We equip land surveyors who map quarries, farmland and roads. Multicopters land too often for these sites, and hand-launched planes need a clear strip to land on, so we want a fixed-wing mapping drone that takes off and lands vertically.

1. Payload: 0.7 kg, looking straight down. Each set ships with our camera and our laser scanner; one flies at a time, swapped by hand in the field. Both have four M3 threads at 52 × 80 mm round a 56 mm lens. Bodies: 74 × 100 × 42 mm and 66 × 152 × 45 mm. The scanner also brings a 50 g logger on top of its 0.7 kg. Supply 10 to 26 V.
2. Cruise 90 minutes at 17 m/s on one charge, besides take-off and landing.
3. Work from a cleared 5 × 5 m spot without launcher or net. Survive touchdown at 0.5 m/s.
4. Take-off mass under 7 kg, the limit of most customers' permits. Span under 2.7 m.
5. Pack for a car boot, no part longer than 1.1 m. One person sets it up without tools.
6. Withstand 3 g gusts at full load.
7. Fly in light showers and dust, and in air up to 40 °C.
8. Hands come near the rotors: one switch must kill all drives even if the flight computer has crashed.
9. Record each exposure so that positions can be worked out afterwards to 5 cm. Red and green position lights.
10. Our depot must be able to replace electronics and drives without cutting the airframe.
11. 500 sets a year. Works cost under EUR 5,000 without sensors.
12. We have an assembly hall, machine tools and an electronics bench. Nearby suppliers do composite lay-up, plastics and foam moulding, casting, sheet cutting and forming, 3D printing, springs and circuit boards.

The designer's answer:

**What the air and the ground ask for**

1. **Mass and wing.** The mass budget is 5.15 kg with one sensor and 150 g of balance discs. With harness and finished mouldings I expect 5.65 kg with the camera, so loads are worked at 55 N; the scanner adds 3%. The wing spans 2,394 mm and has about 0.41 m². At 17 m/s (177 Pa) it needs a lift coefficient of 55 / (177 × 0.41) = 0.76, or 0.85 with the scanner in 40 °C air. Such a wing stalls at about 1.1, which flight must confirm.

2. **Energy.** With a lift-to-drag ratio of 12, assumed, drag is 4.6 N. That is 78 W of thrust power, or about 130 W from the pack at 60% efficiency. Ninety minutes take 195 Wh and two minutes of hover at about 980 W take 33 Wh. The scanner adds 23 Wh for its 15 W and 7 Wh for its weight, which makes 258 Wh. Eighteen 21700 cells of 4 Ah would hold 259 Wh and leave nothing for the electronics; with 5 Ah they give 21.6 V × 15 Ah = 324 Wh in 1.5 kg. Their type must bear 15 A each in hover and 25 A at full power.

**Lifting without dead weight**

3. **Three tilting rotors.** Four fixed lift rotors and a pusher are simpler. At the 7 kg limit, with half as much thrust again in reserve, each must lift 26 N, so it needs a motor of our front size. Motor, controller and blades weigh 178 g, so 0.7 kg would idle in cruise. A tail-sitter carries no spare rotor, but stands its wing across the wind: 8 m/s on 0.41 m² pushes with about 19 N just as it lands. Here two rotors tilt at the wing and one on the fin. The front pair stop in cruise and only 0.36 kg idles.

4. **Where they stand.** The front rotors stand 620 mm apart on one tilt axis; the tail's axis is 1,060 mm behind. With the balance point estimated 167 mm behind the front axis, each front rotor carries 23.2 N in hover and the tail 8.7 N. Their mounts are laid out for 33 N and 15 N. For yaw the front rotors tilt up to 8° either way from upright, which takes 98° of their 100° of travel.

5. **Folding front blades.** Fixed blades would stand across the flow in cruise. These swing on 3 mm pins: spin opens them, airflow folds them. They lean forward on their roots, so that folded they turn clear of nacelle and leg.

**One drive for tilting and landing**

6. **Tilt unit.** The thrust line crosses the tilt axis, so thrust puts no torque on the servo. Two flanged bearings take the thrust. A 20:36 gear pair turns the servo's output into 1.13 N m continuous and 3.3 N m peak. Two stub pins leave the middle open for the motor leads. All three units share cradle, gears and servo.

7. **Legs.** A separate undercarriage would need its own drive or drag in cruise. Each front cradle carries a leg that lies under the nacelle and swings down with the rotor.
   - The sprung foot gives 16 N at rest and 57 N after 15 mm. At 0.5 m/s, with the rotors carrying the weight, the two feet absorb 0.60 J in about 10 mm, at 43 N each.
   - On the servo, with the rotors upright, that is 43 × 0.022 m, plus drag of 0.2 × 43 × 0.166 m: 2.4 N m, under its peak of 3.3. Tilted 8° for yaw, the foot's arm grows to 45 mm and the sum to 3.3 N m, which leaves nothing. So the autopilot must bring the rotors upright before touchdown, and the assumed drag of 0.2 must be tested on rough ground.
   - Parked at 100°, the foot stands 52 mm ahead of the axis, so weight presses the cradle on a stop and the servo rests.

**A soft skin on a stiff frame**

8. **Moulded foam over carbon tube.** Laid-up skins would be stiffer. But there are 23 outer pieces in a set; at an hour each and EUR 45 an hour they take EUR 1,000, a fifth of the cost aim. Foam mouldings need minutes. Tubes carry the main loads.

9. **Spars and wing split.** A one-piece wing cannot meet 1.1 m, so it parts 367 mm from the centre. A 17.9 mm joiner enters the 20 × 18 mm centre spar by 120 mm. At 3 g the worst section is the 10 × 8 mm outer spar just beyond the joiner: 14.9 N m / 58 mm³ = 257 MPa. The centre spar sees about 146 MPa at the fuselage.

10. **Tail.** The 25 × 24 mm boom plugs 90 mm into a socket. Hover thrust of 15 N at 676 mm gives 10 N m, or 44 MPa. The longerons' ends stand out 14 mm and align the tail before its plugs meet.

11. **Deck and bays.** A 1.5 mm laminate deck bonded under two longerons carries the boards and takes the bay's latches. Each sensor has a complete bay of its own, so a swap disturbs no sensor screws. Damper balls isolate the sensor.

12. **Control surfaces.** Ailerons need about 0.03 N m; servo and horn give 0.20. The whole tailplane rocks close to its centre of lift: 6.4 N × 6 mm = 0.04 N m, against 0.29.

**Power that a hand can cut**

13. **Kill switch.** A latching button works the transistors that feed controllers, servos and payload, without the processor. Open, or with its lead broken, it leaves the drives dead.

14. **Leads and air.** Leads run in moulded ducts beside the spar and along the boom; blind-mating plugs part at wings, tail and bay. A scoop brings cooling air over a gutter that leads rain behind the boards to a belly outlet.

15. **Bought parts.** Motors, controllers, servos, pack, radio, propellers, tubes and bearings are bought. The dual-band satellite receiver has an input for the camera's exposure pulse.

**Making 500 sets**

- Shells: moulded foam, split so that each draws off its core; trailing edges at least 3 mm thick so that beads fill them.
- Frames, deck and bay plates: laser-cut phenolic laminate; slots and tenons place the deck and the battery box.
- Fittings, most with bores or hooks in several directions: sintered PA12, without moulds.
- Legs and joint ribs in PA6-GF30, bay latches and spinners in PC-ABS: injection moulded, as they draw from simple tools, which 1,000 or more a year repay.
- Cradles and yokes: milled aluminium. Gears: hobbed aluminium. Balance discs: turned from stainless steel bar.

**Assembly and service**

1. Bond longerons, saddles, frames and battery box to the deck; screw the boards on from below.
2. Fit the centre spar and close the fuselage halves round it.
3. Build the tilt units; key them to the spar; lay the looms; close the centre wing. Test the front motors bare, then fit legs and blades.
4. Build the tail on its boom and the wings on their spars.
5. Plug on wings and tail; test the tail motor bare, then fit covers and tail propeller; weigh with an empty bay and bond the balance discs into the nose.

Boards come out through the payload bay. Tilt and elevator servos lie under magnetic covers, aileron servos under screwed plates.

**Check against the brief**

1. Payload: met by layout; camera 590 g, scanner 700 g plus logger, which end 6 mm under the boards. Supply: met, the pack gives 15 to 25.2 V.
2. Endurance: to be tested with the scanner, the harder case. It takes 258 of 324 Wh, which leaves 66 Wh for electronics and reserve; 90 minutes must be flown, as this margin rests on the assumed drag.
3. Spot: met in size, 2.4 m of span on 5 m; landing accuracy in wind is to be tested. Touchdown: front feet met by calculation with the rotors upright, but without margin at full yaw tilt, which the autopilot must prevent; the tail foot is unsprung and must be tested.
4. Mass: 5.15 kg budget; about 5.65 kg expected with the camera and 5.8 kg with the scanner, to be weighed. Span: met, 2,394 mm.
5. Packing: met; longest part 950 mm, an outer wing with joiner. Tool-free: met, with latches and one thumb screw.
6. Gusts: 257 MPa worked with the camera, about 265 with the scanner; proof load to be tested.
7. Rain, dust, heat: to be tested, above all the power board at full load.
8. Kill switch: met by circuit; to be proved with the processor halted.
9. Positions: to be tested. Lights: met, red on the left wing and green on the right.
10. Repair: met for boards, motors, controllers and servos; missed for satellite receiver, airspeed and distance sensors, kill button, lamps and ducted looms, which are bonded in. These must sit in screwed or clipped seats that open from outside, and the looms must draw out of smooth ducts, untaped, with end plugs that unclip from ribs and frames.
11. Cost: not costed; foam shells, laser-cut plates and shared tilt parts serve it. Parts and hours for 500 sets a year must be added up against EUR 5,000 and the capacity of hall and suppliers before release.

Without a weight in the nose, balance is estimated at 35% of chord, the aft limit, and 4 mm behind it with an empty bay. Three steel discs of 50 g ahead of the pack bring it 8 mm forward of the limit with the camera and 5 mm with an empty bay; they cost about 3% more power. Their pocket takes a fourth, and weighing settles the number before the first flight. Until then it must not fly with an empty bay, and nothing may be added to the tail without weighing again.

One limit stays open: front blades may be spread on the ground only with the rotors up, and with the kill switch open. The buyer must be asked whether this suits the crews.

Battery and front motor leads bear full power for seconds only, and a long climb or a fault could overheat them. At 75 A the battery lead's 5.3 mm² of copper warms by about 1.2 °C a second. The front motors' phase leads have 1.3 mm² and carry about 30 A at peak torque, so they warm by about 3 °C a second. So the autopilot allows ten seconds above hover power, which add 12 °C and 30 °C and which silicone insulation bears. Then it holds the average at hover power for a minute before it allows the next ten; bursts of a second stay free, to catch a sink or a gust. The pack's fuse must still be shown to blow before a short circuit burns the thinnest of these leads.

Not yet in the model that follows:

- Matched fuse: it holds up release, even for a first flight.
- Autopilot limits on full power and on yaw tilt at touchdown: they hold up the first flight.
- Removable sensors, button, lamps and looms: they hold up release for series.

design.py (build123d, millimetres) builds the pieces and their assembly, and ends with product, the parts list, where each made piece names the folder of its shop programs. Its other words: bodies: what moves as one, the first standing still; joins: how the copies of a body hold; joints: a tree, each at 0 in the pose drawn; stops: copies that meet at the end of a range; loops: pins that close a linkage; couples: gears, screws, belts and cables; springs: their two ends; order: each copy with the way it comes from, and how far; show: about six seconds of the product at work; beside: lies by the product; yearly: how many are made in a year; spec: the ratings, loads, sizes and flows of such a product; drives: what moves each axis; tools: tool points with their payload; balances: it walks, flies, swims or balances; harnesses: wires and cables with their ends, holds and runs, cut to length. Part 1 of 4:

FILE: design.py
"""Tilt-rotor mapping aeroplane in cruise trim. x: toward the left wing, y: aft from the nose, z: up from the belly."""
import functools
import math

from build123d import *


ADD, CUT, KEEP = Mode.ADD, Mode.SUBTRACT, Mode.INTERSECT
ALL = (-1500, 1500)
BOND, SNUG = 0.3, 0.1  # play of a bonded seat: in nylon and laminate, and in foam, which gives
DRAFT = 1
BARB, CATCH_PLAY, LATCH_TRAVEL = 1.3, 0.3, 1.9  # short catches of nose and tail: depth, end play between hard faces, travel to the stop
DEEP_BARB, DEEP_TRAVEL = 2, 2.6  # long catches of wings and payload bay
KEY_D, KEY_HOLE, KEY_DRILL = 2, 2.05, 2.1  # pins, set in the wet glue, place and clock the fittings on their tubes; their holes as printed and as drilled
PILOT = 1.7  # for 2.2 mm tapping screws in nylon

# Fuselage rows: y, half width, bottom, top, widest line, fullness above and below
FUSELAGE = [(0, 1, 54, 56, 55, 2, 2), (1, 5, 50, 60, 55, 2, 2), (5, 12, 43, 67, 55, 2, 2), (20, 23, 33, 80, 55, 2, 2.1), (60, 39, 21, 98, 55, 2.1, 2.2),
            (115, 52, 12, 117, 57, 2.1, 2.3), (180, 62, 6, 136, 60, 2.1, 2.5), (250, 69, 2, 153, 63, 2.1, 2.7), (330, 72, 0, 167, 67, 2.2, 2.8),
            (410, 72, 0, 173, 70, 2.2, 2.8), (500, 68, 3, 170, 75, 2.2, 2.7), (600, 59, 12, 160, 80, 2.2, 2.4), (720, 48, 26, 147, 84, 2.1, 2.2),
            (860, 37, 40, 133, 86, 2, 2), (1020, 28, 53, 120, 86, 2, 2), (1200, 23, 60, 110, 85, 2, 2), (1340, 20, 62, 103, 82, 2, 2),
            (1395, 14, 68, 95, 81, 2, 2), (1409, 7, 74, 88, 81, 2, 2), (1412, 1, 80, 82, 81, 2, 2)]
SCOOP = [(400, 35, 135, 181, 158, 2.6, 2), (450, 38, 135, 184, 156, 2.5, 2), (510, 36, 135, 178, 153, 2.4, 2), (560, 25, 135, 162, 149, 2.2, 2)]
THROAT_X, THROAT_Z, THROAT_LEAD = 27, (150, 167, 177.6), 1  # the scoop's throat: half width; floor, spring and crown of its arch; start ahead of the lip
HUMP = [(712, 2, 128, 140, 134, 2, 2), (718, 9, 126, 154, 134, 2.6, 2), (730, 14, 124, 160, 134, 3.2, 2), (755, 14, 124, 160, 134, 3.2, 2), (778, 9, 124, 149, 132, 2.5, 2), (795, 2, 126, 136, 131, 2, 2)]
POD_WALL, NOSE_WALL, NACELLE_WALL, BAY_WALL, SKIN = 7, 5, 4.5, 8, 3.8
NOSE_SEAM, NOSE_BROW = [(108, 110), (165, 108), (247, 97)], (58, 137)  # y, z of the sloping seam over the grey nose; half axes of its round end, seen from above
NOSE_Y, COUPLE_Y = NOSE_SEAM[-1][0], 580
NOSE_POCKET_Y, NOSE_PLAY, NOSE_FLARE = (80, 88, 145), 1, 8  # where the nose's pockets for catch, pack and rings begin; their play; flare of the last
BALANCE_DISC, BALANCE_Y = (34, 7), 60  # 50 g each; their pocket ahead of the pack takes four
HATCH_Y, HATCH_Z = (318, 564), 148
OPENING_X, OPENING_Y, SPIGOT_Z = 36, (336, 546), HATCH_Z - 4
GUTTER_Y, GUTTER_WALL, GUTTER_T = (391, 531), 7, 0.5
MAGNET_Y, MAGNET_D, MAGNET_T = (327, 555), (10, 6), 3  # for the hatch and for the covers
BUTTON = (24, 352, 165)
BAY_Y, BAY_Z = (268, 490), 62
PITOT = [(0, 59, 159), (0, 138, 159), (0, 166, 119)]
PITOT_D = 3.5
RANGER = (0, 257, 2)
RANGER_Y, OUTLET_Y = (RANGER[1] - 6, RANGER[1] + 6), (COUPLE_Y - 42, COUPLE_Y - 12)  # openings in the belly
GNSS, GNSS_BOX, HELIX = (0, 743, 114), (26, 44, 10), (18, 28)

# Lifting surfaces: station, leading edge, trailing edge, thickness
WING_Z, CAMBER, DIHEDRAL = 120, 0.02, 0.8
EDGE, FIN_EDGE = 3, 6  # trailing edges that bead foam can fill
ROOT_X, JOINT_X, RIB = 80, 367, 3
FAIRING = [(40, 258, 556, 48), (52, 274, 536, 39), (62, 285, 520, 33), (70, 291, 511, 29), (ROOT_X, 293, 508, 28)]
JOINT_FOIL = (298, 503, 28)
CENTRE_WING = [FAIRING[-1], (JOINT_X - RIB, *JOINT_FOIL)]
OUTER_WING = [(JOINT_X + RIB, *JOINT_FOIL), (560, 304, 494, 24), (760, 313, 481, 21), (930, 325, 467, 18), (1060, 339, 455, 15), (1140, 354, 444, 11), (1180, 373, 434, 8), (1197, 397, 420, 4)]
PITOT_FIN = [(112, 119, 190, 17), (135, 123, 178, 14), (158, 116, 163, 13), (163, 117, 160, 11), (166, 123, 153, 7)]
PYLON = [(104, 1005, 1145, 36), (118, 1026, 1128, 30), (130, 1037, 1118, 29)]
FIN = [(88, 1224, 1400, 27), (130, 1234, 1399, 26), (342, 1256, 1395, 24)]
FIN_SOLID, FIN_TAPES, FIN_RIB, FIN_LAND = (8, 27), (150, 280), 10, 28  # solid edges of the fin; heights and width of its ribs; their land round the spar
FIN_ROOM_X, TAIL_CONE_Y = 8.4, (1346, 1372, 1396)  # half width of the fin's room; stations of the tail cone's
TAILPLANE = [(0, -32, 72, 11), (30, -31, 72, 10), (150, -20, 68, 9), (225, -6, 64, 7), (254, 6, 59, 6), (265, 24, 48, 4)]

# Nacelle and fin head rows, from their tilt axes
NACELLE = [(-30, 23, -21, 21, 0, 2.6, 2.6), (0, 26.5, -24.5, 24.5, 0, 3.3, 3.3), (62, 26.5, -25, 26, 0, 3.3, 3.3), (95, 26, -25, 27, 0, 2.6, 2.6), (185, 26, -22, 27, 0, 2.3, 2.3),
           (275, 22, -18, 24, 0, 2.1, 2.1), (334, 15, -12, 17, 0, 2, 2), (356, 9, -7, 10, 0, 2, 2), (362, 1, -1, 1, 0, 2, 2)]
HEAD = [(-30, 21, -20, 20, 0, 2.4, 2.4), (0, 26, -24, 24, 0, 3, 3), (30, 26, -24, 24, 0, 2.8, 2.8), (64, 26, -23, 23, 0, 2.6, 2.6), (105, 21, -20, 20, 0, 2.1, 2.1),
        (148, 13, -13, 13, 0, 2, 2), (165, 7, -7, 7, 0, 2, 2), (169, 1, -1, 1, 0, 2, 2)]
NACELLE_X, TILT_Y = 310, 196
TAIL_Y, TAIL_Z = 1256, 345
FRONT_TILT, TAIL_TILT = 100, 95
NOSE_R, NOTCH_X, NOTCH_Y, POD_ROWS = 27, 10.5, 10.5, 22
NACELLE_FLOOR, SHELL_END = -13, 462
COVER_Z, NACELLE_COVER_Y, HEAD_COVER_Y, BOOM_COVER_Y, BOOM_COVER_Z = -4, 96, 128, (826, 906), 104  # seams of the service covers
NACELLE_MAGNET, HEAD_MAGNET, BOOM_MAGNET = (0, 74, 16.5), (0, 71, 11), (9.5, 858.4, 122)

# Carbon frame
PLATE = 1.5
SPAR_Y, SPAR_Z, SPAR_D = 362, 124, 20
JOINER_D, JOINER_X = 17.9, (247, 440)
OUTER_SPAR_D, OUTER_SPAR_X, OUTER_SPAR_Z = 10, (375, 900), 3
LONGERON_X, LONGERON_Y, LONGERON_Z, LONGERON_D = 41, (218, 594), 107.5, 10  # their ends stand out as dowels, which key the tail against roll before its plugs meet
DECK_TOP = LONGERON_Z - LONGERON_D / 2
DECK_Z, DECK_Y, DECK_X, TONGUE_X = DECK_TOP - PLATE, (152, 540), (54, 60), 31
FRONT_FRAME_Y, REAR_FRAME_Y, FRAME_INSET = BAY_Y[0] - PLATE, BAY_Y[1], 5
BEAM_D, BEAM_Y = 16, (260, 350)
BOOM_D, BOOM_Y, BOOM_Z = 25, (REAR_FRAME_Y, 1340), 82
TAIL_SOCKET = (27, 25.1)
FIN_SPAR_D, FIN_SPAR_Y, FIN_SPAR_Z, FIN_SOCKET_D = 12, 1327, (96, 351), 16.5
SKID_Z, TAIL_CATCH_Z = 50, 30
NOSE_HOOK_X, NOSE_HOOK_Z, RIM_INSET = (55.5, 57), (68, 78), 3.5
FRONT_DUCT, REAR_DUCT, DUCT_Z = (318, 344), (380, 440), (118, 128)
WING_PLUG_Y, WING_PIN_Y, LATCH_Y, FITTING_Z = 396, 452, 333, WING_Z + 3
LATCH_BUTTON_X, LATCH_END, LATCH_T, WING_PIN_X = 400, 432, 3, (JOINT_X - 14, JOINT_X + 10)
TAIL_PLUG_X, TAIL_PLUG_Z = 22, 118
SIGNAL_PLUG, MOTOR_PLUG, PLUG_LEAD = (18, 7, 8, 2), (14, 7, 3, 3.5), 0.9  # width, height, ways, pitch; chamfer of the noses
XT90, XT90_FLANGE, XT90_SCREW_X = (21, 10, 2, 11), (36, 14, 2.5), 14.5
SOCKET_DEEP, PLUG_DEEP, TAG = 9, 5, 3
SPAR_KEY_L, BEAM_KEY_L, BOOM_KEY_L, FIN_KEY_L = 6, 20, 28, 16
BEAM_KEY_Y, FIN_KEY_Z = (272, 339), (110, 330)  # fork and node; node and fork
COLLAR_KEY_Y, MOUNT_KEY_Y, FIN_NODE_KEY_Y = 595, 895.5, 1320

# Tilt unit, from its axis
MOTOR_SET, CRADLE_D, CRADLE_T = 32, 41, 3
EAR_X, EAR_R, EAR_ROUND, DOWEL_Y, DOWEL_SEAT = (4.5, 9), 5.5, 5, -13, 2.98
TAB_Z, TAB_END, LEG_SCREW_Y, LEG_SEAT = (-19.5, -15), -12, (-24, -16.5), -22.7
NOTCH_END = TAB_END + 2
LEAD_SLOT, LEAD_Z, EYE_Y, EYE_D = (-15, 4.5), -10.5, 36, (6.1, 5)
LEAD_BUSH, LEAD_SUNK = (2 * EAR_X[0], 7, 5), 1
MOTOR_PCD = 25  # four M3 on a 25 mm circle
MOTOR_HOLES = [(MOTOR_PCD / 2 * math.cos(math.radians(a)), MOTOR_PCD / 2 * math.sin(math.radians(a))) for a in (45, 135, 225, 315)]
MODULE, CRADLE_TEETH, SERVO_TEETH, GEAR_W, BACKLASH = 1, 36, 20, 4.5, 0.06
GEAR_GAP, TILT_RATIO = MODULE * (CRADLE_TEETH + SERVO_TEETH) / 2, CRADLE_TEETH / SERVO_TEETH
CRADLE_GEAR_D, SERVO_GEAR_D = MODULE * (CRADLE_TEETH + 2), MODULE * (SERVO_TEETH + 2)
CHEEK_X, BEARING_X, BEARING_SEAT, HUB_D = (15.1, 19), 15, 9.03, 5.6
PIN_D, PIN_THREAD, PIN_RELIEF, PIN_HEAD, PIN_SLOT = 3.98, 4.3, 2, 1.5, (1, 0.7)
SPLINE = (25, 6, 5.4)  # 25-tooth servo spline: teeth, tip, root
SERVO_X, SERVO_Y, SERVO_W, SERVO_SCREW_Y, SERVO_LEAD_X = (-19.5, 8.5), (20, 55), 15, (17, 58), -13.5
FORK_X, FORK_Y, FORK_Z, SOCKET_L, GUSSET_END = -21.3, (12, 64), (-9.2, 8), 22, 78
FORK_WALL = [(20.5, -15), (22.5, -9), (22.5, 11), (21.5, 14)]  # x, z: outside of the front fork's side walls
FORK_WALL_Y, FORK_SOCKET_D, SERVO_PLUG_Z = 8, 21, (-4.5, 5.5)
STOP_Y, STOP = (FORK_WALL_Y, 19.8), [(-21.5, 8), (-21.5, 14), (-17, 17), (-11, 19), (-4.5, 19), (-4.5, 8)]
LEG_L, LEG_W, LEG_TOP, LEG_WALL = 156, 17, -17, 2
LEG_ROUND, SEAT_ROUND = LEG_WALL / 2, LEG_WALL / 4  # inside corners of the leg, and those beside its spring's seats
LEG_BACK = [(-MOTOR_SET, TAB_Z[1]), (-3, TAB_Z[1]), (4, LEG_TOP), (LEG_L + 2, LEG_TOP)]
LEG_BELLY = [(-MOTOR_SET, -25), (-11, -28.5), (22, -34), (48, -34), (58, -29), (LEG_L + 2, -29)]  # the knuckle stays inside the circle of the folded blades
FOOT_D, FOOT_BORE, FOOT_Z, FOOT_STROKE, FOOT_GUIDE = 5.8, 6, -22, 15, (3, 4)  # the guides are a rib and the leg's end wall
FOOT_HEAD, FOOT_ROUND = (10, 5), 4
FOOT_CLIP = (9, 4, 0.7)  # DIN 6799 4
FOOT_SPRING, SPRING_FITTED, SPRING_FREE = (9, 1.2, 14), 38, 44  # diameter, wire, coils: 16 N at rest and 57 N at the end of the stroke
CLIP_Y = LEG_L - FOOT_GUIDE[1] - FOOT_CLIP[2]
SPRING_Y = CLIP_Y - SPRING_FITTED
FOOT_Y = (108, LEG_L + FOOT_STROKE + FOOT_HEAD[1])
LEG_CELLS = [(-9.4, 29.4), (30.6, 69.4), (70.6, SPRING_Y - FOOT_GUIDE[0]), (SPRING_Y - 0.2, LEG_L - FOOT_GUIDE[1] + 0.2)]

# Rotors
FRONT_MOTOR, TAIL_MOTOR = (42, 28, 35), (38, 21, 31)  # bell diameter, bell height, stator diameter
SEAT, SHAFT_D, SHAFT_L, SHAFT_THREAD = 7, 6, 18, 12  # M6 propeller adapter
YOKE_W, YOKE_T, YOKE_PIN, YOKE_FLOOR, YOKE_END, ROOT_W = 15, 9, 26, 20.5, 30.5, 8  # 8 mm blade root on a 3 mm pin
BLADE_WASHER, WAVE_SET = (7, 3.2, 0.5), 0.2  # a wave washer on one side of each root and a nylon washer on the other
YOKE_SLOT = ROOT_W + 2 * BLADE_WASHER[2]
FOLD, YOKE_CORNER = 90, 1.6
# Blade rows: radius, chord, thickness, set forward, pitch angle. The front blades lean forward from the plane of their pins, so that,
# folded, they stand off the nacelle and turn clear of it and of the leg
BLADE = [(4, 7.6, 6, 0, 0), (10, 7.8, 5.6, 0.6, 4), (24, 15, 4.4, 2.8, 18), (45, 24, 3.2, 5.6, 19), (80, 28, 2.6, 10.6, 13), (120, 25, 2, 17, 9.5), (150, 17, 1.4, 22.5, 8), (160, 11, 1.1, 24.5, 7.5), (163, 4, 0.8, 25, 7.5)]
TAIL_BLADE = [(6, 11, 8, 0, 0), (19, 12, 6, 0, 22), (38, 19, 4, 0, 36), (65, 25, 3, 0, 23.5), (100, 22, 2.2, 0, 16), (135, 16, 1.6, 0, 12), (155, 10, 1.1, 0, 10.5), (160, 4, 0.8, 0, 10.5)]
TAIL_PROP_TURN = 128
SPINNER_R, SPINNER_L = 19, 32

# Control surfaces
AILERON_X, AILERON_Y = (570, 1020), (451, 427)  # ends of the hinge line
TAPE_W, TAPE_T, TAPE_SUNK, TAPE_SLOPE, COUNTER_TAPE = 15, 0.1, 0.3, 7, 6
AILERON_THROW, ELEVATOR_THROW, ELEVATOR_POSE, ARM_POSE = 20, 15, 10, 22
HINGE_GAP, AILERON_BEVEL = 0.4, AILERON_THROW + 3
ARM, ROD_D, ROD_SET, ROD_END, ROD_BEND = 14, 2, 4.5, 3, 3
HORN_X, HORN_Z, AILERON_ROD = 85, -19, 60
THIN_SCREW_Y, THIN_LEAD_Y, LUG_X, COVER_SCREW_X, SERVO_COVER_Z = (-11, 25), 7, -14, -25, -5.2
SERVO_BAY = ((-31, -2), (-15, 29))
ELEVATOR_PIVOT, TAILPLANE_Z = (0, 1078, 135), 12
PYLON_SLOT = (8.6, (ELEVATOR_PIVOT[1] - 22, ELEVATOR_PIVOT[1] + 8))  # half width and ends, for post and horn
ELEVATOR_HORN, ELEVATOR_SERVO = (2.5, -10, -27), (2.5, 870, 101.5)
CARRIER_TOP, THUMB_Y, PEG_X, STIFFENER = 8.5, 17, 18, (3, 320, -1.5)
LAMP = (1045, 410, 6.5)
DOME_SIZE, DOME_WALL = (15, 10, 15), 1.2
GATE_POCKET = (0.8, 2, 0.6)  # half axes and depth: room at the edge of the lamp's seat for the stub of the dome's gate
DOME = [(1, 0), (0.97, 0.3), (0.89, 0.57), (0.75, 0.78), (0.55, 0.91), (0.3, 0.98)]  # width and height, as shares
WING_RIBS = (520, 740, 870)
PANEL = [(360, 312), (760, 326), (1058, 350), (1058, 415), (1000, 416), (700, 428), (360, 438)]

# Battery, boards and bay
BATTERY, BATTERY_Y, BATTERY_Z, BATTERY_PLUG_Z = (67, 67, 13), (90, 245), 60, 74  # two tiers of three by three 21700 cells
BATTERY_FLOOR, PACK_PLAY = BATTERY_Z - BATTERY[1] / 2, (0.6, 0.4)
RING_Y, RING_L, RING_FLARE, RING_TENON = (150, 238), 9.5, (2.5, 6), (2, 7)
DOCK_Y = (BATTERY_Y[1] + XT90_FLANGE[2], BATTERY_Y[1] + XT90_FLANGE[2] + 8)
BOX_X, BOX_TENON_Z = 38.3, (50, 70)
CATCH_W, CATCH_T, CATCH_BARB = 18, (6, 3), 2.5
BOARD_T, SPACER = 1.6, 3
BOARD_Z = DECK_Z - BOARD_T  # both boards are screwed on from below and come out through the payload bay; their parts stand up through the deck
AUTOPILOT, AUTOPILOT_Y, BOARD_SCREW_X, DECK_NUT_D = (84, 44), 296, 33.5, 4.2
AUTOPILOT_HOLES = [(x, y) for x in (-BOARD_SCREW_X, BOARD_SCREW_X) for y in (-17, 17)]
USB_AT = (35, 3)
POWER_BOARD, POWER_BOARD_Y = (76, 130), 387
POWER_HOLES = [(x, y) for x in (-BOARD_SCREW_X, BOARD_SCREW_X) for y in (-60.5, 60.5)]
BATTERY_PADS, FRONT_PADS, TAIL_PADS = (-13, -56), (27, 43), (17, 56)
LEDGE_Z, DAMPER_H = 26.5, 10.5
BAY_BOARD, BAY_BOARD_AT, BAY_BOARD_HOLES = (44, 32), (0, 418, LEDGE_Z + PLATE + SPACER), [(-18, 0), (18, 0)]
LAMP_BOARD = (12, 18)
ESC, FRONT_ESC_Y, FRONT_ESC_Z, TAIL_ESC = (20, 36, 8), 400, -15, (20, 511, DECK_TOP)
ESC_PLAY = 1
RADIO = (-10, 222, DECK_TOP)
CAMERA_Y, CAMERA_Z, LENS_D = 335, LEDGE_Z + DAMPER_H + 2 * PLATE, 56
DAMPERS = [(x, CAMERA_Y + y) for x in (-41, 41) for y in (-39, 39)]
CAMERA_HOLES = [(x, CAMERA_Y + y) for x in (-26, 26) for y in (-40, 40)]
BAY_HOOK_X, BAY_ROOT_X, BAY_HOOK_Y = (50.5, 52.5), (52, 55.5), (335, 355)  # the latches stand abreast of the bay's centre of mass
BAY_FRAME_X, BAY_FOOT_X, BAY_TOE = 54, (40, 51.5), 2
BAY_PLUG_Y, BAY_PLUG_GAP = 462, 0.8
GUIDE_X, GUIDE_Y, GUIDE_H = (56.5, 64.1), (312, 440), 16
POST_PEG_X, PEG_D = 22, 4
CAMERA, SCANNER = (74, 100, 42), (66, 112, 45)
LOGGER, LOGGER_AT = (40, 68, 8), (-24, 364, CAMERA_Z + SCANNER[2])  # laid flat on the scanner, so that it goes under the deck
SPARE_BAY_AT, SPARE_BAY_TURN = (-103, 22), 16


# ---------------------------------------------------------------- features

def span(half, mid=0):
    return mid - half, mid + half


def slab(x, y, z):
    (x0, x1), (y0, y1), (z0, z1) = sorted(x), sorted(y), sorted(z)
    return Solid.make_box(x1 - x0, y1 - y0, z1 - z0, Plane((x0, y0, z0)))


def block(x, y, z, mode=ADD):
    add(slab(x, y, z), mode=mode)


def rod(a, b, d, mode=ADD):
    way = Vector(b) - Vector(a)
    add(Solid.make_cylinder(d / 2, way.length, Plane(a, z_dir=way)), mode=mode)


def lead_in(at, way, d, size=0.5):
    """Chamfer at the mouth of a bore that runs along way."""
    add(Solid.make_cone(d / 2 + size, d / 2 - 0.2, size + 0.2, Plane(at, z_dir=way)), mode=CUT)


def prism(axis, reach, corners, mode=ADD):
    """A polygon in the other two coordinates, extruded along x, y or z."""
    k = "xyz".index(axis)
    face = Face(Wire.make_polygon([(*c[:k], reach[0], *c[k:]) for c in corners]))
    extrude(face, reach[1] - reach[0], dir=[i == k for i in range(3)], mode=mode)


def groove(x, y, z, d, floor):
    """Room for a spanwise tube, open down to the parting."""
    rod((x[0], y, z), (x[1], y, z), d)
    block(x, span(d / 2, y), (floor, z))


def key_hole(at, way):
    rod(Vector(at) - Vector(way) * 15, Vector(at) + Vector(way) * 15, KEY_HOLE, CUT)


def magnet_seat(at, d=MAGNET_D[1]):
    return Solid.make_cylinder((d + SNUG) / 2, MAGNET_T, Plane(at))


def other_side(shape):
    with BuildPart() as part:
        add(shape)
        mirror(about=Plane.YZ, mode=Mode.REPLACE)
    return part.part


def row_at(rows, knots, s):
    """The row at s, on curves through the given rows that never overshoot them."""
    rates = [[(v - u) / (t1 - t0) for u, v in zip(a, b)] for a, b, t0, t1 in zip(rows, rows[1:], knots, knots[1:])]
    slopes = [rates[0], *([2 * p * q / (p + q) if p * q > 0 else 0 for p, q in zip(a, b)] for a, b in zip(rates, rates[1:])), rates[-1]]
    k = min(max(sum(t <= s for t in knots) - 1, 0), len(rows) - 2)
    h = knots[k + 1] - knots[k]
    t = (s - knots[k]) / h
    return [(1 + 2 * t) * (1 - t) ** 2 * a + t * (1 - t) ** 2 * h * p + t * t * (3 - 2 * t) * b + t * t * (t - 1) * h * q
            for a, b, p, q in zip(rows[k], rows[k + 1], slopes[k], slopes[k + 1])]


def station(rows, at):
    return row_at(rows, [r[0] for r in rows], at)


def faired(rows, count):
    """Rows that lie closer toward both ends, where the outline turns most."""
    knots = [0]
    for a, b in zip(rows, rows[1:]):
        knots.append(knots[-1] + math.hypot(b[0] - a[0], max(abs(v - u) for u, v in zip(a[1:4], b[1:4]))))
    return [row_at(rows, knots, knots[-1] * (1 - math.cos(math.pi * k / (count - 1))) / 2) for k in range(count)]


def ring(y, half, bottom, top, mid, above, below):
    """24 points round a section, from its widest line."""
    points = []
    for k in range(24):
        c, s = math.cos(k * math.pi / 12), math.sin(k * math.pi / 12)
        n, high = (above, top - mid) if s > 0 else (below, mid - bottom)
        r = (abs(c) ** n + abs(s) ** n) ** (-1 / n)
        points.append(Vector(half * r * c, y, mid + high * r * s))
    return points


def inset(rows, wall):
    return [(y, half - wall, bottom + wall, top - wall, *rest) for y, half, bottom, top, *rest in rows]


def body(rows, count=20):
    rings = [ring(*r) for r in faired(rows, count)]
    return Solid.make_loft([Wire([Edge.make_spline(p[16:] + p[:16], periodic=True, parameters=list(range(25)))]) for p in rings])


def former(y, wall):
    """The fuselage's section at y, less a wall, in arcs."""
    p = ring(*inset([station(FUSELAGE, y)], wall)[0])
    return Face(Wire([Edge.make_three_point_arc(p[k], p[k + 1], p[(k + 2) % 24]) for k in range(0, 24, 2)]))


def foil_height(s, chord, thick, camber, side, edge=EDGE):
    """NACA four-digit section with a blunt trailing edge."""
    half = 5 * thick * (0.2969 * s ** 0.5 - 0.126 * s - 0.3516 * s ** 2 + 0.2843 * s ** 3 - 0.1036 * s ** 4) + edge / 2 * s * s
    return camber * chord * (s * (0.8 - s) / 0.16 if s < 0.4 else (1 - s) * (s + 0.2) / 0.36) + side * half


def foil(at, nose, tail, thick, camber=CAMBER, z=0, lean=0, upright=False):
    points = []
    for k in range(-12, 13):
        s = 1 - math.cos(k * math.pi / 24)
        y, h = nose + s * (tail - nose), foil_height(s, tail - nose, thick, camber, math.copysign(1, k), FIN_EDGE if upright else EDGE)
        points.append(Vector(h, y, at) if upright else Vector(at + h * math.tan(math.radians(lean)), y, z + h))
    return Wire([Edge.make_spline(points, parameters=list(range(25))), Edge.make_line(points[-1], points[0])])


def fin(rows, count=8):
    return Solid.make_loft([foil(*r, camber=0, upright=True) for r in faired(rows, count)])


def wing_top(x, y):
    _, nose, tail, thick = station(OUTER_WING, x)
    return Vector(x, y, foil_height((y - nose) / (tail - nose), tail - nose, thick, CAMBER, 1))


def mirrored(place, flip=False):
    """The same place on the right side, for a piece that is symmetric across x, or (flip) across z."""
    p = Plane(place)
    o, x, z = (Vector(-v.X, v.Y, v.Z) for v in (p.origin, p.x_dir, p.z_dir))
    return Plane(o, x_dir=x if flip else -x, z_dir=-z if flip else z).location


def both(place, flip=False):
    return [place, mirrored(place, flip)]


WING = Pos(JOINT_X, 0, WING_Z) * Rot(0, -DIHEDRAL, 0) * Pos(-JOINT_X, 0, 0)
HINGE_ENDS = [wing_top(x, y) for x, y in zip(AILERON_X, AILERON_Y)]
HINGE_WAY = HINGE_ENDS[1] - HINGE_ENDS[0]
HINGE = Plane(HINGE_ENDS[0], x_dir=HINGE_WAY, z_dir=HINGE_WAY.cross(Vector(0, 1, 0))).location
TAPE = HINGE * Rot(-TAPE_SLOPE, 0, 0)
WING_SERVO = HINGE * Pos(HORN_X, -AILERON_ROD, HORN_Z + ARM)
UNITS = [*both(Pos(NACELLE_X, TILT_Y, WING_Z)), Pos(0, TAIL_Y, TAIL_Z)]
ELEVATOR = Pos(ELEVATOR_PIVOT) * Rot(-ELEVATOR_POSE, 0, 0)
ELEVATOR_ARM = (Pos(ELEVATOR_SERVO) * Rot(ARM_POSE, 0, 0) * Pos(0, 0, ARM)).position
ELEVATOR_LINK = (ELEVATOR * Pos(ELEVATOR_HORN)).position - ELEVATOR_ARM


# ---------------------------------------------------------------- foam: fuselage

@functools.cache
def skin():
    return body(FUSELAGE, 48)


@functools.cache
def room(wall):
    return body(inset(FUSELAGE[3:-3], wall), 30)


@functools.cache
def fuselage_outside():
    with BuildPart() as part:
        add(skin())
        block(ALL, (NOSE_SEAM[0][0] - 10, COUPLE_Y), ALL, KEEP)
        add(Solid.make_loft([foil(*r, z=WING_Z) for r in FAIRING]))
        add(fin(PITOT_FIN, 12))
    return part.part


def brow():
    """What the white fuselage takes over the nose; its edge is blunt, so that the beads fill it."""
    with BuildPart() as part:
        with BuildSketch():
            with Locations((0, NOSE_Y)):
                Ellipse(*NOSE_BROW)
                Rectangle(200, 2 * (NOSE_Y - NOSE_SEAM[1][0]))
        extrude(amount=200)
        prism("x", span(100), [*NOSE_SEAM, (NOSE_Y, 200), (NOSE_SEAM[0][0], 200)], KEEP)
    return part.part


@functools.cache
def fuselage_rooms():
    with BuildPart() as part:
        add(room(POD_WALL))
        block(ALL, (HATCH_Y[0] - 12, HATCH_Y[1] + 9), (HATCH_Z - 7, 200), CUT)  # the hatch's seat
        block(span(OPENING_X), OPENING_Y, (HATCH_Z - 20, HATCH_Z))
        block(span(100), HATCH_Y, (HATCH_Z, 200))
        block(span(100), BAY_Y, (-10, BAY_Z))
        add(hollowed(slab(span(100), (0, NOSE_Y), (-10, 125)), brow()))
        for y in (FRONT_FRAME_Y, REAR_FRAME_Y):
            extrude(former(y, FRAME_INSET), PLATE, dir=(0, 1, 0))
        extrude(former(COUPLE_Y, FRAME_INSET), PLATE, both=True)
        rod((0, SPAR_Y, SPAR_Z), (100, SPAR_Y, SPAR_Z), SPAR_D + SNUG)
        for duct in (FRONT_DUCT, REAR_DUCT):
            block((0, 100), duct, DUCT_Z)
        for y in MAGNET_Y:
            add(magnet_seat((0, y, HATCH_Z - MAGNET_T), MAGNET_D[0]))
        add(pitot_tube(PITOT_D + SNUG))
        block(span(15), RANGER_Y, (-10, 20))
        block(span(14), OUTLET_Y, (-10, 30))  # air outlet, and the way to the tail's catch
    return part.part


@functools.cache
def make_fuselage_left():
    with BuildPart() as part:
        add(fuselage_outside())
        add(fuselage_rooms(), mode=CUT)
        block((0, 100), ALL, ALL, KEEP)
    return part.part


def make_fuselage_right():
    return other_side(make_fuselage_left())


@functools.cache
def nose_rooms():
    """The nose is solid round the pack and, but for the balance discs' pocket, ahead of it; its wall thins toward the rim, where it is squeezed"""
    (wide, high, corner), (catch, pack, rings), end = BATTERY, NOSE_POCKET_Y, NOSE_Y + NOSE_WALL
    with BuildPart() as part:
        with BuildSketch(Plane.XZ.offset(-pack)):
            window(span(wide / 2 + NOSE_PLAY), span(high / 2 + NOSE_PLAY, BATTERY_Z), corner / 2, ADD)
        extrude(amount=pack - end, taper=-DRAFT)
        with BuildSketch(Plane.XZ.offset(-catch)):
            window(span(CATCH_W / 2 + 4 + NOSE_PLAY), (0, BATTERY_FLOOR + CATCH_BARB + NOSE_PLAY), mode=ADD)
        extrude(amount=catch - end, taper=-DRAFT)
        with BuildSketch(Plane.XZ.offset(-rings)):
            window(span(BOX_X + PLATE + NOSE_PLAY), (BATTERY_Z - BOX_X - NOSE_PLAY, HATCH_Z), corner + BOX_X - wide / 2, ADD)
        extrude(amount=rings - end, taper=-NOSE_FLARE)
        rod((0, BALANCE_Y, BATTERY_Z), (0, pack + 1, BATTERY_Z), BALANCE_DISC[0] + SNUG)
        add(room(NOSE_WALL), mode=KEEP)
        add(brow())
        extrude(former(NOSE_Y, RIM_INSET), 2, both=True)  # rebate for the rim
    return part.part


@functools.cache
def nose_outside():
    with BuildPart() as part:
        add(skin())
        block((0, 100), (-10, NOSE_Y), ALL, KEEP)
        mirror(about=Plane.YZ)
    return part.part


def make_nose():
    """The grey nose is the battery's cover, and pulls off forward."""
    with BuildPart() as part:
        add(nose_outside())
        add(nose_rooms(), mode=CUT)
    return part.part


@functools.cache
def hatch_outside():
    with BuildPart() as part:
        add(skin())
        block(ALL, (HATCH_Y[0] + 0.4, HATCH_Y[1] - 0.4), ALL, KEEP)
        add(body(SCOOP, 10))
        block(ALL, ALL, (HATCH_Z, 200), KEEP)
        block(span(OPENING_X - 0.2), (OPENING_Y[0] + 0.2, OPENING_Y[1] - 0.2), (SPIGOT_Z, HATCH_Z))
    return part.part


@functools.cache
def hatch_rooms():
    mouth, half, (floor, spring, crown) = SCOOP[0][0], OPENING_X - 6, THROAT_Z
    with BuildPart() as part:
        add(room(POD_WALL - 1))
        block(span(half), (OPENING_Y[0] + 5, OPENING_Y[1] - 5), (HATCH_Z - 10, 200), KEEP)
        block(ALL, (GUTTER_Y[0], GUTTER_Y[0] + GUTTER_WALL), ALL, CUT)  # shuts the gutter's front
        with BuildSketch(Plane.XZ.offset(THROAT_LEAD - mouth)):
            with BuildLine():
                Polyline((-THROAT_X, spring), (-THROAT_X, floor), (THROAT_X, floor), (THROAT_X, spring))
                ThreePointArc((THROAT_X, spring), (0, crown), (-THROAT_X, spring))
            make_face()
        extrude(amount=-70)
        rod((*BUTTON[:2], HATCH_Z), (*BUTTON[:2], 200), 8 + SNUG)
    return part.part


def make_hatch():
    with BuildPart() as part:
        add(hatch_outside())
        add(hatch_rooms(), mode=CUT)
        add(hatch_magnet_seats(), mode=CUT)
    return part.part


def make_scoop_gutter():
    """Floor of the scoop's duct: air, rain and grit leave it behind boards and bay socket, over the outlet in the belly"""
    with BuildPart() as part:
        with BuildSketch():
            window(span(OPENING_X - 1), GUTTER_Y, 3, ADD)
        extrude(amount=GUTTER_T)
    return part.part


def hatch_magnet_seats():
    return [magnet_seat((0, y, HATCH_Z), MAGNET_D[0]) for y in MAGNET_Y]


@functools.cache
def bay_outside():
    with BuildPart() as part:
        add(skin())
        block(ALL, (BAY_Y[0] + 0.5, BAY_Y[1] - 0.5), (-10, BAY_Z), KEEP)
    return part.part


@functools.cache
def bay_rooms():
    with BuildPart() as part:
        add(room(BAY_WALL))
        block(ALL, (BAY_Y[0] + 8, BAY_Y[1] - 8), (0, BAY_Z + 10), KEEP)
        for side in (1, -1):
            block((side * 34, side * 80), ALL, (0, LEDGE_Z), CUT)  # ledges for the frame
            block((side * (BAY_FOOT_X[0] - BOND), side * (BAY_ROOT_X[1] + BOND)), (BAY_HOOK_Y[0] - BOND, BAY_HOOK_Y[1] + BOND), (LEDGE_Z - BAY_TOE, BAY_Z))
            for y in GUIDE_Y:
                block((side * GUIDE_X[0], side * 80), span(6, y), ALL, CUT)
        extrude(former(BAY_Y[0], 13), 9, dir=(0, 1, 0))  # open front
        rod((0, CAMERA_Y, -10), (0, CAMERA_Y, 30), LENS_D + 6)
        for x, deep in ((span(80), 7.3), ((68.3, 80), 11), ((-80, -68.3), 11)):  # the step stops the latches' buttons
            block(x, (BAY_HOOK_Y[0] - 1, BAY_HOOK_Y[1] + 1), (BAY_Z - deep, BAY_Z + 10))
        for x, y in DAMPERS:
            rod((x, y, LEDGE_Z - 2.5), (x, y, LEDGE_Z + 1), 8)
    return part.part


def make_bay_shell():
    """Four tapered horns find the fuselage's walls before hooks and plug meet, and hold the bay sideways"""
    (inner, outer), top = GUIDE_X, BAY_Z + GUIDE_H
    with BuildPart() as part:
        add(bay_outside())
        add(bay_rooms(), mode=CUT)
        for side in (1, -1):
            for y in GUIDE_Y:
                prism("y", span(6, y), [(side * x, z) for x, z in ((inner, BAY_Z), (outer, BAY_Z), (outer - 0.2, top - GUIDE_H / 2), (outer - 4, top), (inner + 0.4, top))])
    return part.part


def pod_trim():
    with BuildPart() as part:
        with BuildSketch(Plane.YZ):
            with Locations((-25, 0)):
                Rectangle(40, 80)
            Circle(NOSE_R, mode=CUT)
        extrude(amount=40, both=True)
    return part.part


def pod(rows):
    """A nacelle or the fin's head, its nose rounded about the tilt axis."""
    with BuildPart() as part:
        add(body(rows, POD_ROWS))
        add(pod_trim(), mode=CUT)
    return part.part


@functools.cache
def unit_room():
    """Room for a tilt unit and the notch in which its cradle swings."""
    gears = EAR_X[1] + GEAR_W + 0.7
    with BuildPart() as part:
        block(span(0.1 - FORK_X), (FORK_Y[0] - 1, FORK_Y[1] + 0.1), (FORK_Z[0], FORK_Z[1]))
        prism("z", FORK_Z, [(FORK_X - 0.1, FORK_Y[1]), (0.1 - FORK_X, FORK_Y[1]), (15, GUSSET_END + 9), (-15, GUSSET_END + 9)])
        block(span(CHEEK_X[1] + PIN_HEAD + 0.4), (-8, FORK_Y[0]), (FORK_Z[0], FORK_Z[1]))
        rod((-gears, 0, 0), (gears, 0, 0), CRADLE_GEAR_D + 1.2)
        with BuildSketch(Plane.YZ):
            with Locations((GEAR_GAP / 2, 0)):
                SlotCenterToCenter(GEAR_GAP, SERVO_GEAR_D + 2)
        extrude(amount=gears, both=True)
        block(span(NOTCH_X), (-40, NOTCH_Y), (0, 40))
        block(span(NOTCH_X), (-40, NOTCH_END), (-40, 0))
    return part.part


def fork_walls(play=0):
    """The front fork's outside, from its cheeks to the beam's socket."""
    side, rear = [(x + play, z + math.copysign(play, z)) for x, z in FORK_WALL], FORK_Y[1] + play
    prism("y", (FORK_WALL_Y - play, rear), side + [(-x, z) for x, z in side[::-1]])
    plan = [(side[-1][0], rear), (FORK_SOCKET_D / 2 - 1 + play, rear + SOCKET_L - 4)]
    prism("z", (FORK_Z[0], side[-1][1]), plan + [(-x, y) for x, y in plan[::-1]])


def front_unit_room():
    with BuildPart() as part:
        add(unit_room())
        fork_walls(SNUG)
    return part.part


def cover_zone(end):
    """Its seam lies below the tilt axis, so that a driver reaches pivot pins and servo screws."""
    return slab(span(30), (-40, end), (COVER_Z, 40))


def boom_cover_zone(gap=0):
    return slab(span(50), (BOOM_COVER_Y[0] + gap, BOOM_COVER_Y[1] - gap), (BOOM_COVER_Z, 150))


def part_of(shape, zone):
    with BuildPart() as part:
        add(shape)
        add(zone, mode=KEEP)
    return part.part


def hollowed(outside, rooms):
    with BuildPart() as part:
        add(outside)
        add(rooms, mode=CUT)
    return part.part


@functools.cache
def head_rooms():
    gears, hollow = EAR_X[1] + GEAR_W + 0.7, (NOTCH_Y + NACELLE_WALL, FORK_Y[1] - 2)
    with BuildPart() as part:
        add(body(inset(HEAD[3:6], NACELLE_WALL), 6))  # for the motor's plug
        block(ALL, (GUSSET_END, HEAD_COVER_Y - 5), ALL, KEEP)
        add(part_of(body(inset(HEAD[1:4], NACELLE_WALL), 4), slab(ALL, hollow, (FORK_Z[1], 40))))  # the cover is hollow over the servo
        block(span(gears), (0, GEAR_GAP), (0, 16))
        add([unit_room(), magnet_seat(HEAD_MAGNET)])
        block(span(gears), (GEAR_GAP, GUSSET_END + 8), (-15, 0))
        rod((*HEAD_MAGNET[:2], 0), HEAD_MAGNET, MAGNET_D[1] + 3.2)
    return part.part


def head_cover_outside():
    return part_of(pod(HEAD), cover_zone(HEAD_COVER_Y - 0.2))


def make_head_cover():
    return hollowed(head_cover_outside(), head_rooms())


def boom_cover_outside():
    return part_of(skin(), boom_cover_zone(0.2))


def boom_cover_rooms():
    with BuildPart() as part:
        add(room(SKIN))
        block(ALL, (BOOM_COVER_Y[0] - 5, BOOM_COVER_Y[1] + 5), (BOOM_Z, BOOM_MAGNET[2] - 2), KEEP)
        rod((*BOOM_MAGNET[:2], BOOM_COVER_Z), BOOM_MAGNET, MAGNET_D[1] + 3.2)
        add(magnet_seat(BOOM_MAGNET))
    return part.part


def make_boom_cover():
    return hollowed(boom_cover_outside(), boom_cover_rooms())


@functools.cache
def rear_outside():
    with BuildPart() as part:
        add(skin())
        block(ALL, (COUPLE_Y, ALL[1]), ALL, KEEP)
        add([body(HUMP, 14), fin(PYLON, 5)])
        add(fin(FIN))
        add(UNITS[2] * pod(HEAD))
    return part.part


def fin_room():
    """Fin and tail cone are shells; two ribs are bonded to the spar and carry the looms' tapes"""
    (front, rear), land = FIN_SOLID, span(FIN_LAND / 2, FIN_SPAR_Y)
    with BuildPart() as part:
        add(fin([(z, nose + front, tail - rear, thick - 2 * SKIN) for z, nose, tail, thick in FIN]))
        block(span(FIN_ROOM_X), ALL, (0, TAIL_Z - SOCKET_L - SKIN), KEEP)
        block(ALL, (land[0], TAIL_CONE_Y[0]), (0, FIN_KEY_Z[0] + FIN_RIB), CUT)  # seat of the fin's node
        for z in FIN_TAPES:
            block(ALL, (0, land[1]), span(FIN_RIB / 2, z), CUT)
        add(body(inset([station(FUSELAGE, y) for y in TAIL_CONE_Y], SKIN), 4))
    return part.part


@functools.cache
def rear_rooms():
    with BuildPart() as part:
        add(room(SKIN))
        block(ALL, (COUPLE_Y + 8, FIN_SPAR_Y - 14), ALL, KEEP)
        extrude(former(COUPLE_Y, POD_WALL), 9, both=True)
        extrude(former(COUPLE_Y, FRAME_INSET), PLATE, both=True)
        rod(GNSS, (*GNSS[:2], GNSS[2] + GNSS_BOX[2] + HELIX[1]), HELIX[0] + SNUG)
        block(span(PYLON_SLOT[0]), PYLON_SLOT[1], (BOOM_Z, ELEVATOR_PIVOT[2]))
        rod((0, FIN_SPAR_Y - 15, BOOM_Z), (0, BOOM_Y[1] + 1.5, BOOM_Z), BOOM_D + 3 + SNUG)
        rod((0, FIN_SPAR_Y, SKID_Z), (0, FIN_SPAR_Y, TAIL_Z), FIN_SPAR_D + SNUG)
        for reach in ((BOOM_Z, BOOM_Z + 38), (TAIL_Z - SOCKET_L, TAIL_Z + FORK_Z[1])):
            rod((0, FIN_SPAR_Y, reach[0]), (0, FIN_SPAR_Y, reach[1]), FIN_SOCKET_D + SNUG)
        prism("x", span(7), [(1250, 95), (FIN_SPAR_Y - 11, 95), (FIN_SPAR_Y - 11, TAIL_Z), (1278, TAIL_Z)])  # cable duct in the fin
        add(fin_room())
        with Locations(UNITS[2]):
            add([head_rooms(), cover_zone(HEAD_COVER_Y)])
        add(boom_cover_zone())
    return part.part


@functools.cache
def make_rear_fuselage_left():
    with BuildPart() as part:
        add(rear_outside())
        add(rear_rooms(), mode=CUT)
        block((0, 100), ALL, ALL, KEEP)
    return part.part


def make_rear_fuselage_right():
    return other_side(make_rear_fuselage_left())


# ---------------------------------------------------------------- foam: wings and tailplane

@functools.cache
def centre_outside():
    with BuildPart() as part:
        add(Solid.make_loft([foil(*r, z=WING_Z) for r in CENTRE_WING]))
        with Locations(UNITS[0]):
            add(pod(NACELLE))
            add(cover_zone(NACELLE_COVER_Y), mode=CUT)
            block(span(NOTCH_X), span(ESC[1] / 2 + ESC_PLAY, FRONT_ESC_Y - TILT_Y), (-40, FRONT_ESC_Z + ESC[2]), CUT)  # the speed controller lies open to the air
    return part.part


@functools.cache
def centre_rooms():
    inner, outer, (front, rear) = ROOT_X - 1, JOINT_X, span(ESC[1] / 2, FRONT_ESC_Y - TILT_Y)
    with BuildPart() as part:
        with Locations(UNITS[0]):
            add(body(inset(NACELLE[2:6], NACELLE_WALL), 8))
            block(ALL, (FORK_Y[1] + SOCKET_L, REAR_DUCT[1] + 4 - TILT_Y), (NACELLE_FLOOR, 40), KEEP)
            block(ALL, (front, rear), (-40, FRONT_ESC_Z + ESC[2] + 4), CUT)
            add(front_unit_room())
            for reach in ((-40, front), (rear, rear + 20)):  # with the leg down, the motor's leads and plug lie open from below
                block(span(NOTCH_X), reach, (-40, 0))
        groove((inner, outer), SPAR_Y, SPAR_Z, SPAR_D + SNUG, WING_Z)
        block((inner, NACELLE_X), FRONT_DUCT, DUCT_Z)
        block((inner, outer), REAR_DUCT, DUCT_Z)
        block((outer - 11, outer), span(7, LATCH_Y), (WING_Z, DUCT_Z[1] + 0.5))
        groove((WING_PIN_X[0] - 1, outer), WING_PIN_Y, FITTING_Z, 4.5, WING_Z)
    return part.part


def nacelle_cover_outside():
    return part_of(pod(NACELLE), cover_zone(NACELLE_COVER_Y - 0.2))


def nacelle_cover_rooms():
    arch = [(x - 0.1, z + 0.1) for x, z in STOP[1:4]]
    with BuildPart() as part:
        add(body(inset(NACELLE[2:6], NACELLE_WALL), 8))
        block(ALL, (FORK_Y[1] + SOCKET_L - 4, NACELLE_COVER_Y + 5), ALL, KEEP)
        add([front_unit_room(), magnet_seat(NACELLE_MAGNET)])
        block(span(FORK_SOCKET_D / 2), (FORK_Y[1] - 4, FORK_Y[1] + SOCKET_L), (0, NACELLE_MAGNET[2]))
        prism("y", (STOP_Y[0] - SNUG, STOP_Y[1] + 0.2), arch + [(-x, z) for x, z in arch[::-1]])
    return part.part


def make_nacelle_cover():
    return hollowed(nacelle_cover_outside(), nacelle_cover_rooms())


def lower_shell_zone():
    return slab(ALL, (0, SHELL_END), (0, WING_Z))


@functools.cache
def make_centre_wing_left():
    with BuildPart() as part:
        add(centre_outside())
        add(lower_shell_zone(), mode=CUT)
        add(centre_rooms(), mode=CUT)
    return part.part


def make_centre_wing_right():
    return other_side(make_centre_wing_left())


@functools.cache
def lower_outside():
    with BuildPart() as part:
        add(centre_outside())
        add(lower_shell_zone(), mode=KEEP)
    return part.part


@functools.cache
def make_lower_shell_left():
    with BuildPart() as part:
        add(lower_outside())
        add(centre_rooms(), mode=CUT)
    return part.part


def make_lower_shell_right():
    return other_side(make_lower_shell_left())


@functools.cache
def wing_skin():
    return Solid.make_loft([foil(*r, lean=DIHEDRAL) for r in faired(OUTER_WING, 22)])


@functools.cache
def wing_outside():
    with BuildPart() as part:
        add(wing_skin())
        with Locations(HINGE):
            block((-1, HINGE_WAY.length + 1), (-HINGE_GAP, 80), span(30), CUT)
        with Locations(TAPE):
            block((0, HINGE_WAY.length), span(8), (-TAPE_SUNK, 3), CUT)
        with BuildSketch(Plane(LAMP)):  # flat seat of the lamp
            Ellipse(DOME_SIZE[1] + 0.2, DOME_SIZE[0] + 0.2)
        extrude(amount=10, mode=CUT)
        with BuildSketch(Plane(Vector(LAMP) + (DOME_SIZE[1] + 0.2, 0, -GATE_POCKET[2]))):
            Ellipse(*GATE_POCKET[:2])
        extrude(amount=10, mode=CUT)
    return part.part

@functools.cache
def wing_rooms():
    """Cells between ribs, and the seats of spar, latch, plug and servo."""
    with BuildPart() as part:
        prism("z", (0, 30), [(360, 376), (990, 373), (990, 410), (700, 424), (360, 432)])
        prism("z", (0, 30), [(446, 322), (760, 332), (900, 342), (900, 352), (446, 352)])
        for x in WING_RIBS:
            block(span(4, x), ALL, ALL, CUT)
        add(Pos(-2, 0, -SKIN) * wing_skin(), mode=KEEP)
        prism("z", (0, 3.2), [(400, 393), (1000, 393), (LAMP[0], LAMP[1] - 8), (LAMP[0], LAMP[1] - 1), (1000, 400), (400, 400)])
        rod((LAMP[0], LAMP[1] - 4.5, 0), (LAMP[0], LAMP[1] - 4.5, 10), 9)
        groove(OUTER_SPAR_X, SPAR_Y, OUTER_SPAR_Z, OUTER_SPAR_D + SNUG, 0)
        with Locations(WING_SERVO):
            block(*SERVO_BAY, (-20, 6))
            block((-2, 4), span(12), (-20, 6))
        with Locations(WING.inverse()):
            groove((JOINT_X, JOINER_X[1]), SPAR_Y, SPAR_Z, JOINER_D + SNUG, WING_Z)
            groove((JOINT_X, WING_PIN_X[1]), WING_PIN_Y, FITTING_Z, 4 + SNUG, WING_Z - 10)
            block((JOINT_X, LATCH_END), span(7, LATCH_Y), (WING_Z, DUCT_Z[1]))
            add(latch_button(0.5, 25))
    return part.part


@functools.cache
def make_wing_left():
    with BuildPart() as part:
        add(wing_outside())
        prism("z", (-30, 0), PANEL, CUT)
        add(wing_rooms(), mode=CUT)
    return part.part


def make_wing_right():
    return other_side(make_wing_left())


@functools.cache
def panel_outside():
    with BuildPart() as part:
        add(wing_skin())
        prism("z", (-30, 0), PANEL, KEEP)
    return part.part


@functools.cache
def make_wing_panel_left():
    with BuildPart() as part:
        add(panel_outside())
        add(wing_rooms(), mode=CUT)
    return part.part


def make_wing_panel_right():
    return other_side(make_wing_panel_left())


@functools.cache
def make_aileron_left():
    bevel = HINGE_GAP + 30 * math.tan(math.radians(AILERON_BEVEL))
    with BuildPart() as part:
        add(wing_skin())
        with Locations(HINGE):
            add(Solid.extrude(Face(Wire.make_polygon([(0, HINGE_GAP, 5), (0, HINGE_GAP, 0), (0, bevel, -30), (0, 80, -30), (0, 80, 5)])), (HINGE_WAY.length, 0, 0)), mode=KEEP)
            block(span(1, HORN_X), (0, 22), (-30, -7), CUT)
        with Locations(TAPE):
            block(ALL, span(8), (-TAPE_SUNK, 3), CUT)
    return part.part


def make_aileron_right():
    return other_side(make_aileron_left())


@functools.cache
def tailplane_outside():
    rows = [(-x, *rest) for x, *rest in TAILPLANE[:0:-1]] + TAILPLANE
    with BuildPart() as part:
        add(Solid.make_loft([foil(*r, camber=0, z=TAILPLANE_Z) for r in faired(rows, 25)]))
        rod((0, THUMB_Y, TAILPLANE_Z + 4), (0, THUMB_Y, 30), 13, CUT)
    return part.part


@functools.cache
def tailplane_rooms():
    d, length, z = STIFFENER
    with BuildPart() as part:
        block(span(27.1), (-22.1, 30.1), (0, CARRIER_TOP))
        groove(span(length / 2), 0, TAILPLANE_Z + z, d + SNUG, 0)
        rod((0, THUMB_Y, 0), (0, THUMB_Y, 30), 8.1)
        for x in span(PEG_X):
            rod((x, THUMB_Y, 0), (x, THUMB_Y, TAILPLANE_Z + 1), 5.1)
    return part.part


def make_tailplane():
    with BuildPart() as part:
        add(tailplane_outside())
        add(tailplane_rooms(), mode=CUT)
    return part.part


def pitot_tube(d):
    path = Wire.make_polygon(PITOT, close=False)
    path = path.fillet_2d(10, [v for v in path.vertices() if abs(v.Y - PITOT[1][1]) < 0.1])
    return Solid.sweep(Face(Wire.make_circle(d / 2, Plane(PITOT[0], z_dir=(0, 1, 0)))), path)



def frame_blank(y):
    with BuildSketch() as sketch:
        add(Plane.XZ.offset(-y).to_local_coords(former(y, FRAME_INSET)))
        with Locations([(x, LONGERON_Z) for x in span(LONGERON_X)]):
            Circle((LONGERON_D + BOND) / 2, mode=CUT)
    return sketch.sketch


def window(x, y, r=2, mode=CUT):
    with Locations((sum(x) / 2, sum(y) / 2)):
        RectangleRounded(abs(x[1] - x[0]), abs(y[1] - y[0]), r, mode=mode)


def holes(places, d):
    with Locations(places):
        Circle(d / 2, mode=CUT)


def plug_window(x, y, size, mode=CUT):
    window(span((size[0] + BOND) / 2, x), span((size[1] + BOND) / 2, y), 1, mode)


def mortise(x, y):
    """For the tenon of a plate or strip; its round ends lie beyond the tenon."""
    more = (0.8, BOND / 2) if abs(x[1] - x[0]) > abs(y[1] - y[0]) else (BOND / 2, 0.8)
    window(*((min(v) - m, max(v) + m) for v, m in zip((x, y), more)), 0.7)


def make_front_frame():
    with BuildPart() as part:
        with BuildSketch():
            add(frame_blank(FRONT_FRAME_Y))
            window(span(32), (38, 95), 12)
            window(span(TONGUE_X + 1), (DECK_Z, 128), 0.8)
            window(span(20), (13, 23), 4)
            for side in (1, -1):
                mortise((side * BOX_X, side * (BOX_X + PLATE)), BOX_TENON_Z)
                window((side * (NOSE_HOOK_X[0] - LATCH_TRAVEL), side * (NOSE_HOOK_X[1] + 0.05)), (NOSE_HOOK_Z[0] - 0.7, NOSE_HOOK_Z[1] + 0.7), 0.7)
        extrude(amount=PLATE)
    return part.part


def make_battery_cheek():
    """Hangs the pack on the longeron, to which its top edge is bonded with a fillet."""
    front, (low, high), top = RING_Y[0] - 3, BOX_TENON_Z, DECK_TOP + 0.15
    with BuildPart() as part:
        with BuildSketch():
            Polygon((front, low - 8), (FRONT_FRAME_Y, low - 16), (FRONT_FRAME_Y, low), (BAY_Y[0], low), (BAY_Y[0], high), (FRONT_FRAME_Y, high),
                    (FRONT_FRAME_Y, top), (LONGERON_Y[0], top), (front, high + 8), align=None)
            for reach in ((RING_Y[0] + 15, RING_Y[0] + 44), (RING_Y[0] + 52, RING_Y[1] - 7)):
                window(reach, BOX_TENON_Z, 8)
            for y in RING_Y:
                mortise((y + RING_TENON[0], y + RING_TENON[1]), BOX_TENON_Z)
        extrude(amount=PLATE)
    return part.part


def make_rear_frame():
    with BuildPart() as part:
        with BuildSketch():
            add(frame_blank(REAR_FRAME_Y))
            window(span(80), (HATCH_Z - 7, 200))
            window(span(TONGUE_X + 1), (DECK_Z, 200), 0.8)
            holes([(0, BOOM_Z)], TAIL_SOCKET[0] + BOND)
            window(span(40), (22, 54), 15)
            for side in (1, -1):
                window((side * 24, side * 50), (64, 92), 10)
        extrude(amount=PLATE)
    return part.part


def make_coupling_frame():
    with BuildPart() as part:
        with BuildSketch():
            add(frame_blank(COUPLE_Y))
            holes([(0, BOOM_Z)], TAIL_SOCKET[0] + BOND)
            plug_window(TAIL_PLUG_X, TAIL_PLUG_Z, MOTOR_PLUG)
            for x in (0, -TAIL_PLUG_X):
                plug_window(x, TAIL_PLUG_Z, SIGNAL_PLUG)
            window(span(6.5), (TAIL_CATCH_Z, TAIL_CATCH_Z + 3 + LATCH_TRAVEL), 1)
            window(span(28), (41, 59), 8)
            window(span(22), (128, 146), 8)
            for side in (1, -1):
                window((side * 21, side * 49), (62, 97), 12)
        extrude(amount=PLATE)
    return part.part


def make_deck():
    (front, rear), (narrow, wide) = BAY_Y, DECK_X
    with BuildPart() as part:
        with BuildSketch() as plan:
            edge = [(TONGUE_X, DECK_Y[0]), (TONGUE_X, front), (narrow, front), (wide, BAY_HOOK_Y[0] - 10), (wide, BAY_HOOK_Y[1] + 10), (narrow, rear), (TONGUE_X, rear), (TONGUE_X, DECK_Y[1])]
            Polygon(*edge, *[(-x, y) for x, y in edge[::-1]], align=None)
            fillet([v for v in plan.vertices() if v.Y in DECK_Y or abs(v.X) == narrow], 3)
            holes(BOARD_SCREWS, DECK_NUT_D)
            plug_window(0, BAY_PLUG_Y, SIGNAL_PLUG)
            window(span(29.5), span(AUTOPILOT[1] / 2 - 1, AUTOPILOT_Y), 1)
            window((20, USB_AT[0] + 2), span(6, AUTOPILOT_Y + USB_AT[1]), 1)  # the USB socket's lugs
            window(span(28), span(POWER_BOARD[1] / 2 - 2, POWER_BOARD_Y), 3)
            window(span(32.5), span(POWER_BOARD[1] / 2 - 10, POWER_BOARD_Y), 1)
            window((-12, 23), (252, FRONT_FRAME_Y - 1), 3)  # battery and distance leads
            window(span(22), (DECK_Y[0] + 14, 195), 6)
            window((-24, 6), (478, 532), 6)
            for side in (1, -1):
                window((side * (BAY_HOOK_X[0] - DEEP_TRAVEL), side * (BAY_HOOK_X[1] + 0.05)), (BAY_HOOK_Y[0] - 1, BAY_HOOK_Y[1] + 1), 0.7)
        extrude(amount=PLATE)
    return part.part


def make_bay_frame():
    with BuildPart() as part:
        with BuildSketch():
            window(span(46), (289, BAY_PLUG_Y + 5), 5, ADD)
            window(span(BAY_FRAME_X), (BAY_HOOK_Y[0] - 14, BAY_HOOK_Y[1] + 14), 4, ADD)
            for side in (1, -1):
                window((side * BAY_FOOT_X[1], side * 60), (BAY_HOOK_Y[0] - BOND, BAY_HOOK_Y[1] + BOND), BOND)
            window(span(36), (294, BAY_BOARD_AT[1] - 4), 3)
            window(span(39), (BAY_BOARD_AT[1] + 4, BAY_PLUG_Y - 5), 3)
            holes(DAMPERS, 5)
            holes([(x, BAY_BOARD_AT[1] + y) for x, y in BAY_BOARD_HOLES], 3.2)
            holes([(x, BAY_PLUG_Y) for x in span(POST_PEG_X)], PEG_D + BOND)
        extrude(amount=PLATE)
    return part.part


def make_camera_plate():
    with BuildPart() as part:
        with BuildSketch():
            with Locations((0, CAMERA_Y)):
                RectangleRounded(94, 92, 6)
            holes([(0, CAMERA_Y)], LENS_D + 8)
            holes(DAMPERS, 5)
            holes(CAMERA_HOLES, 3.4)
        extrude(amount=PLATE)
    return part.part


def make_servo_cover():
    (inner, outer), (front, rear) = SERVO_BAY
    with BuildPart() as part:
        with BuildSketch():
            window((inner + BOND, outer - BOND), (front + BOND, rear - BOND), 1, ADD)
            holes([(COVER_SCREW_X, y) for y in THIN_SCREW_Y], 2.5)
        extrude(amount=PLATE)
    return part.part
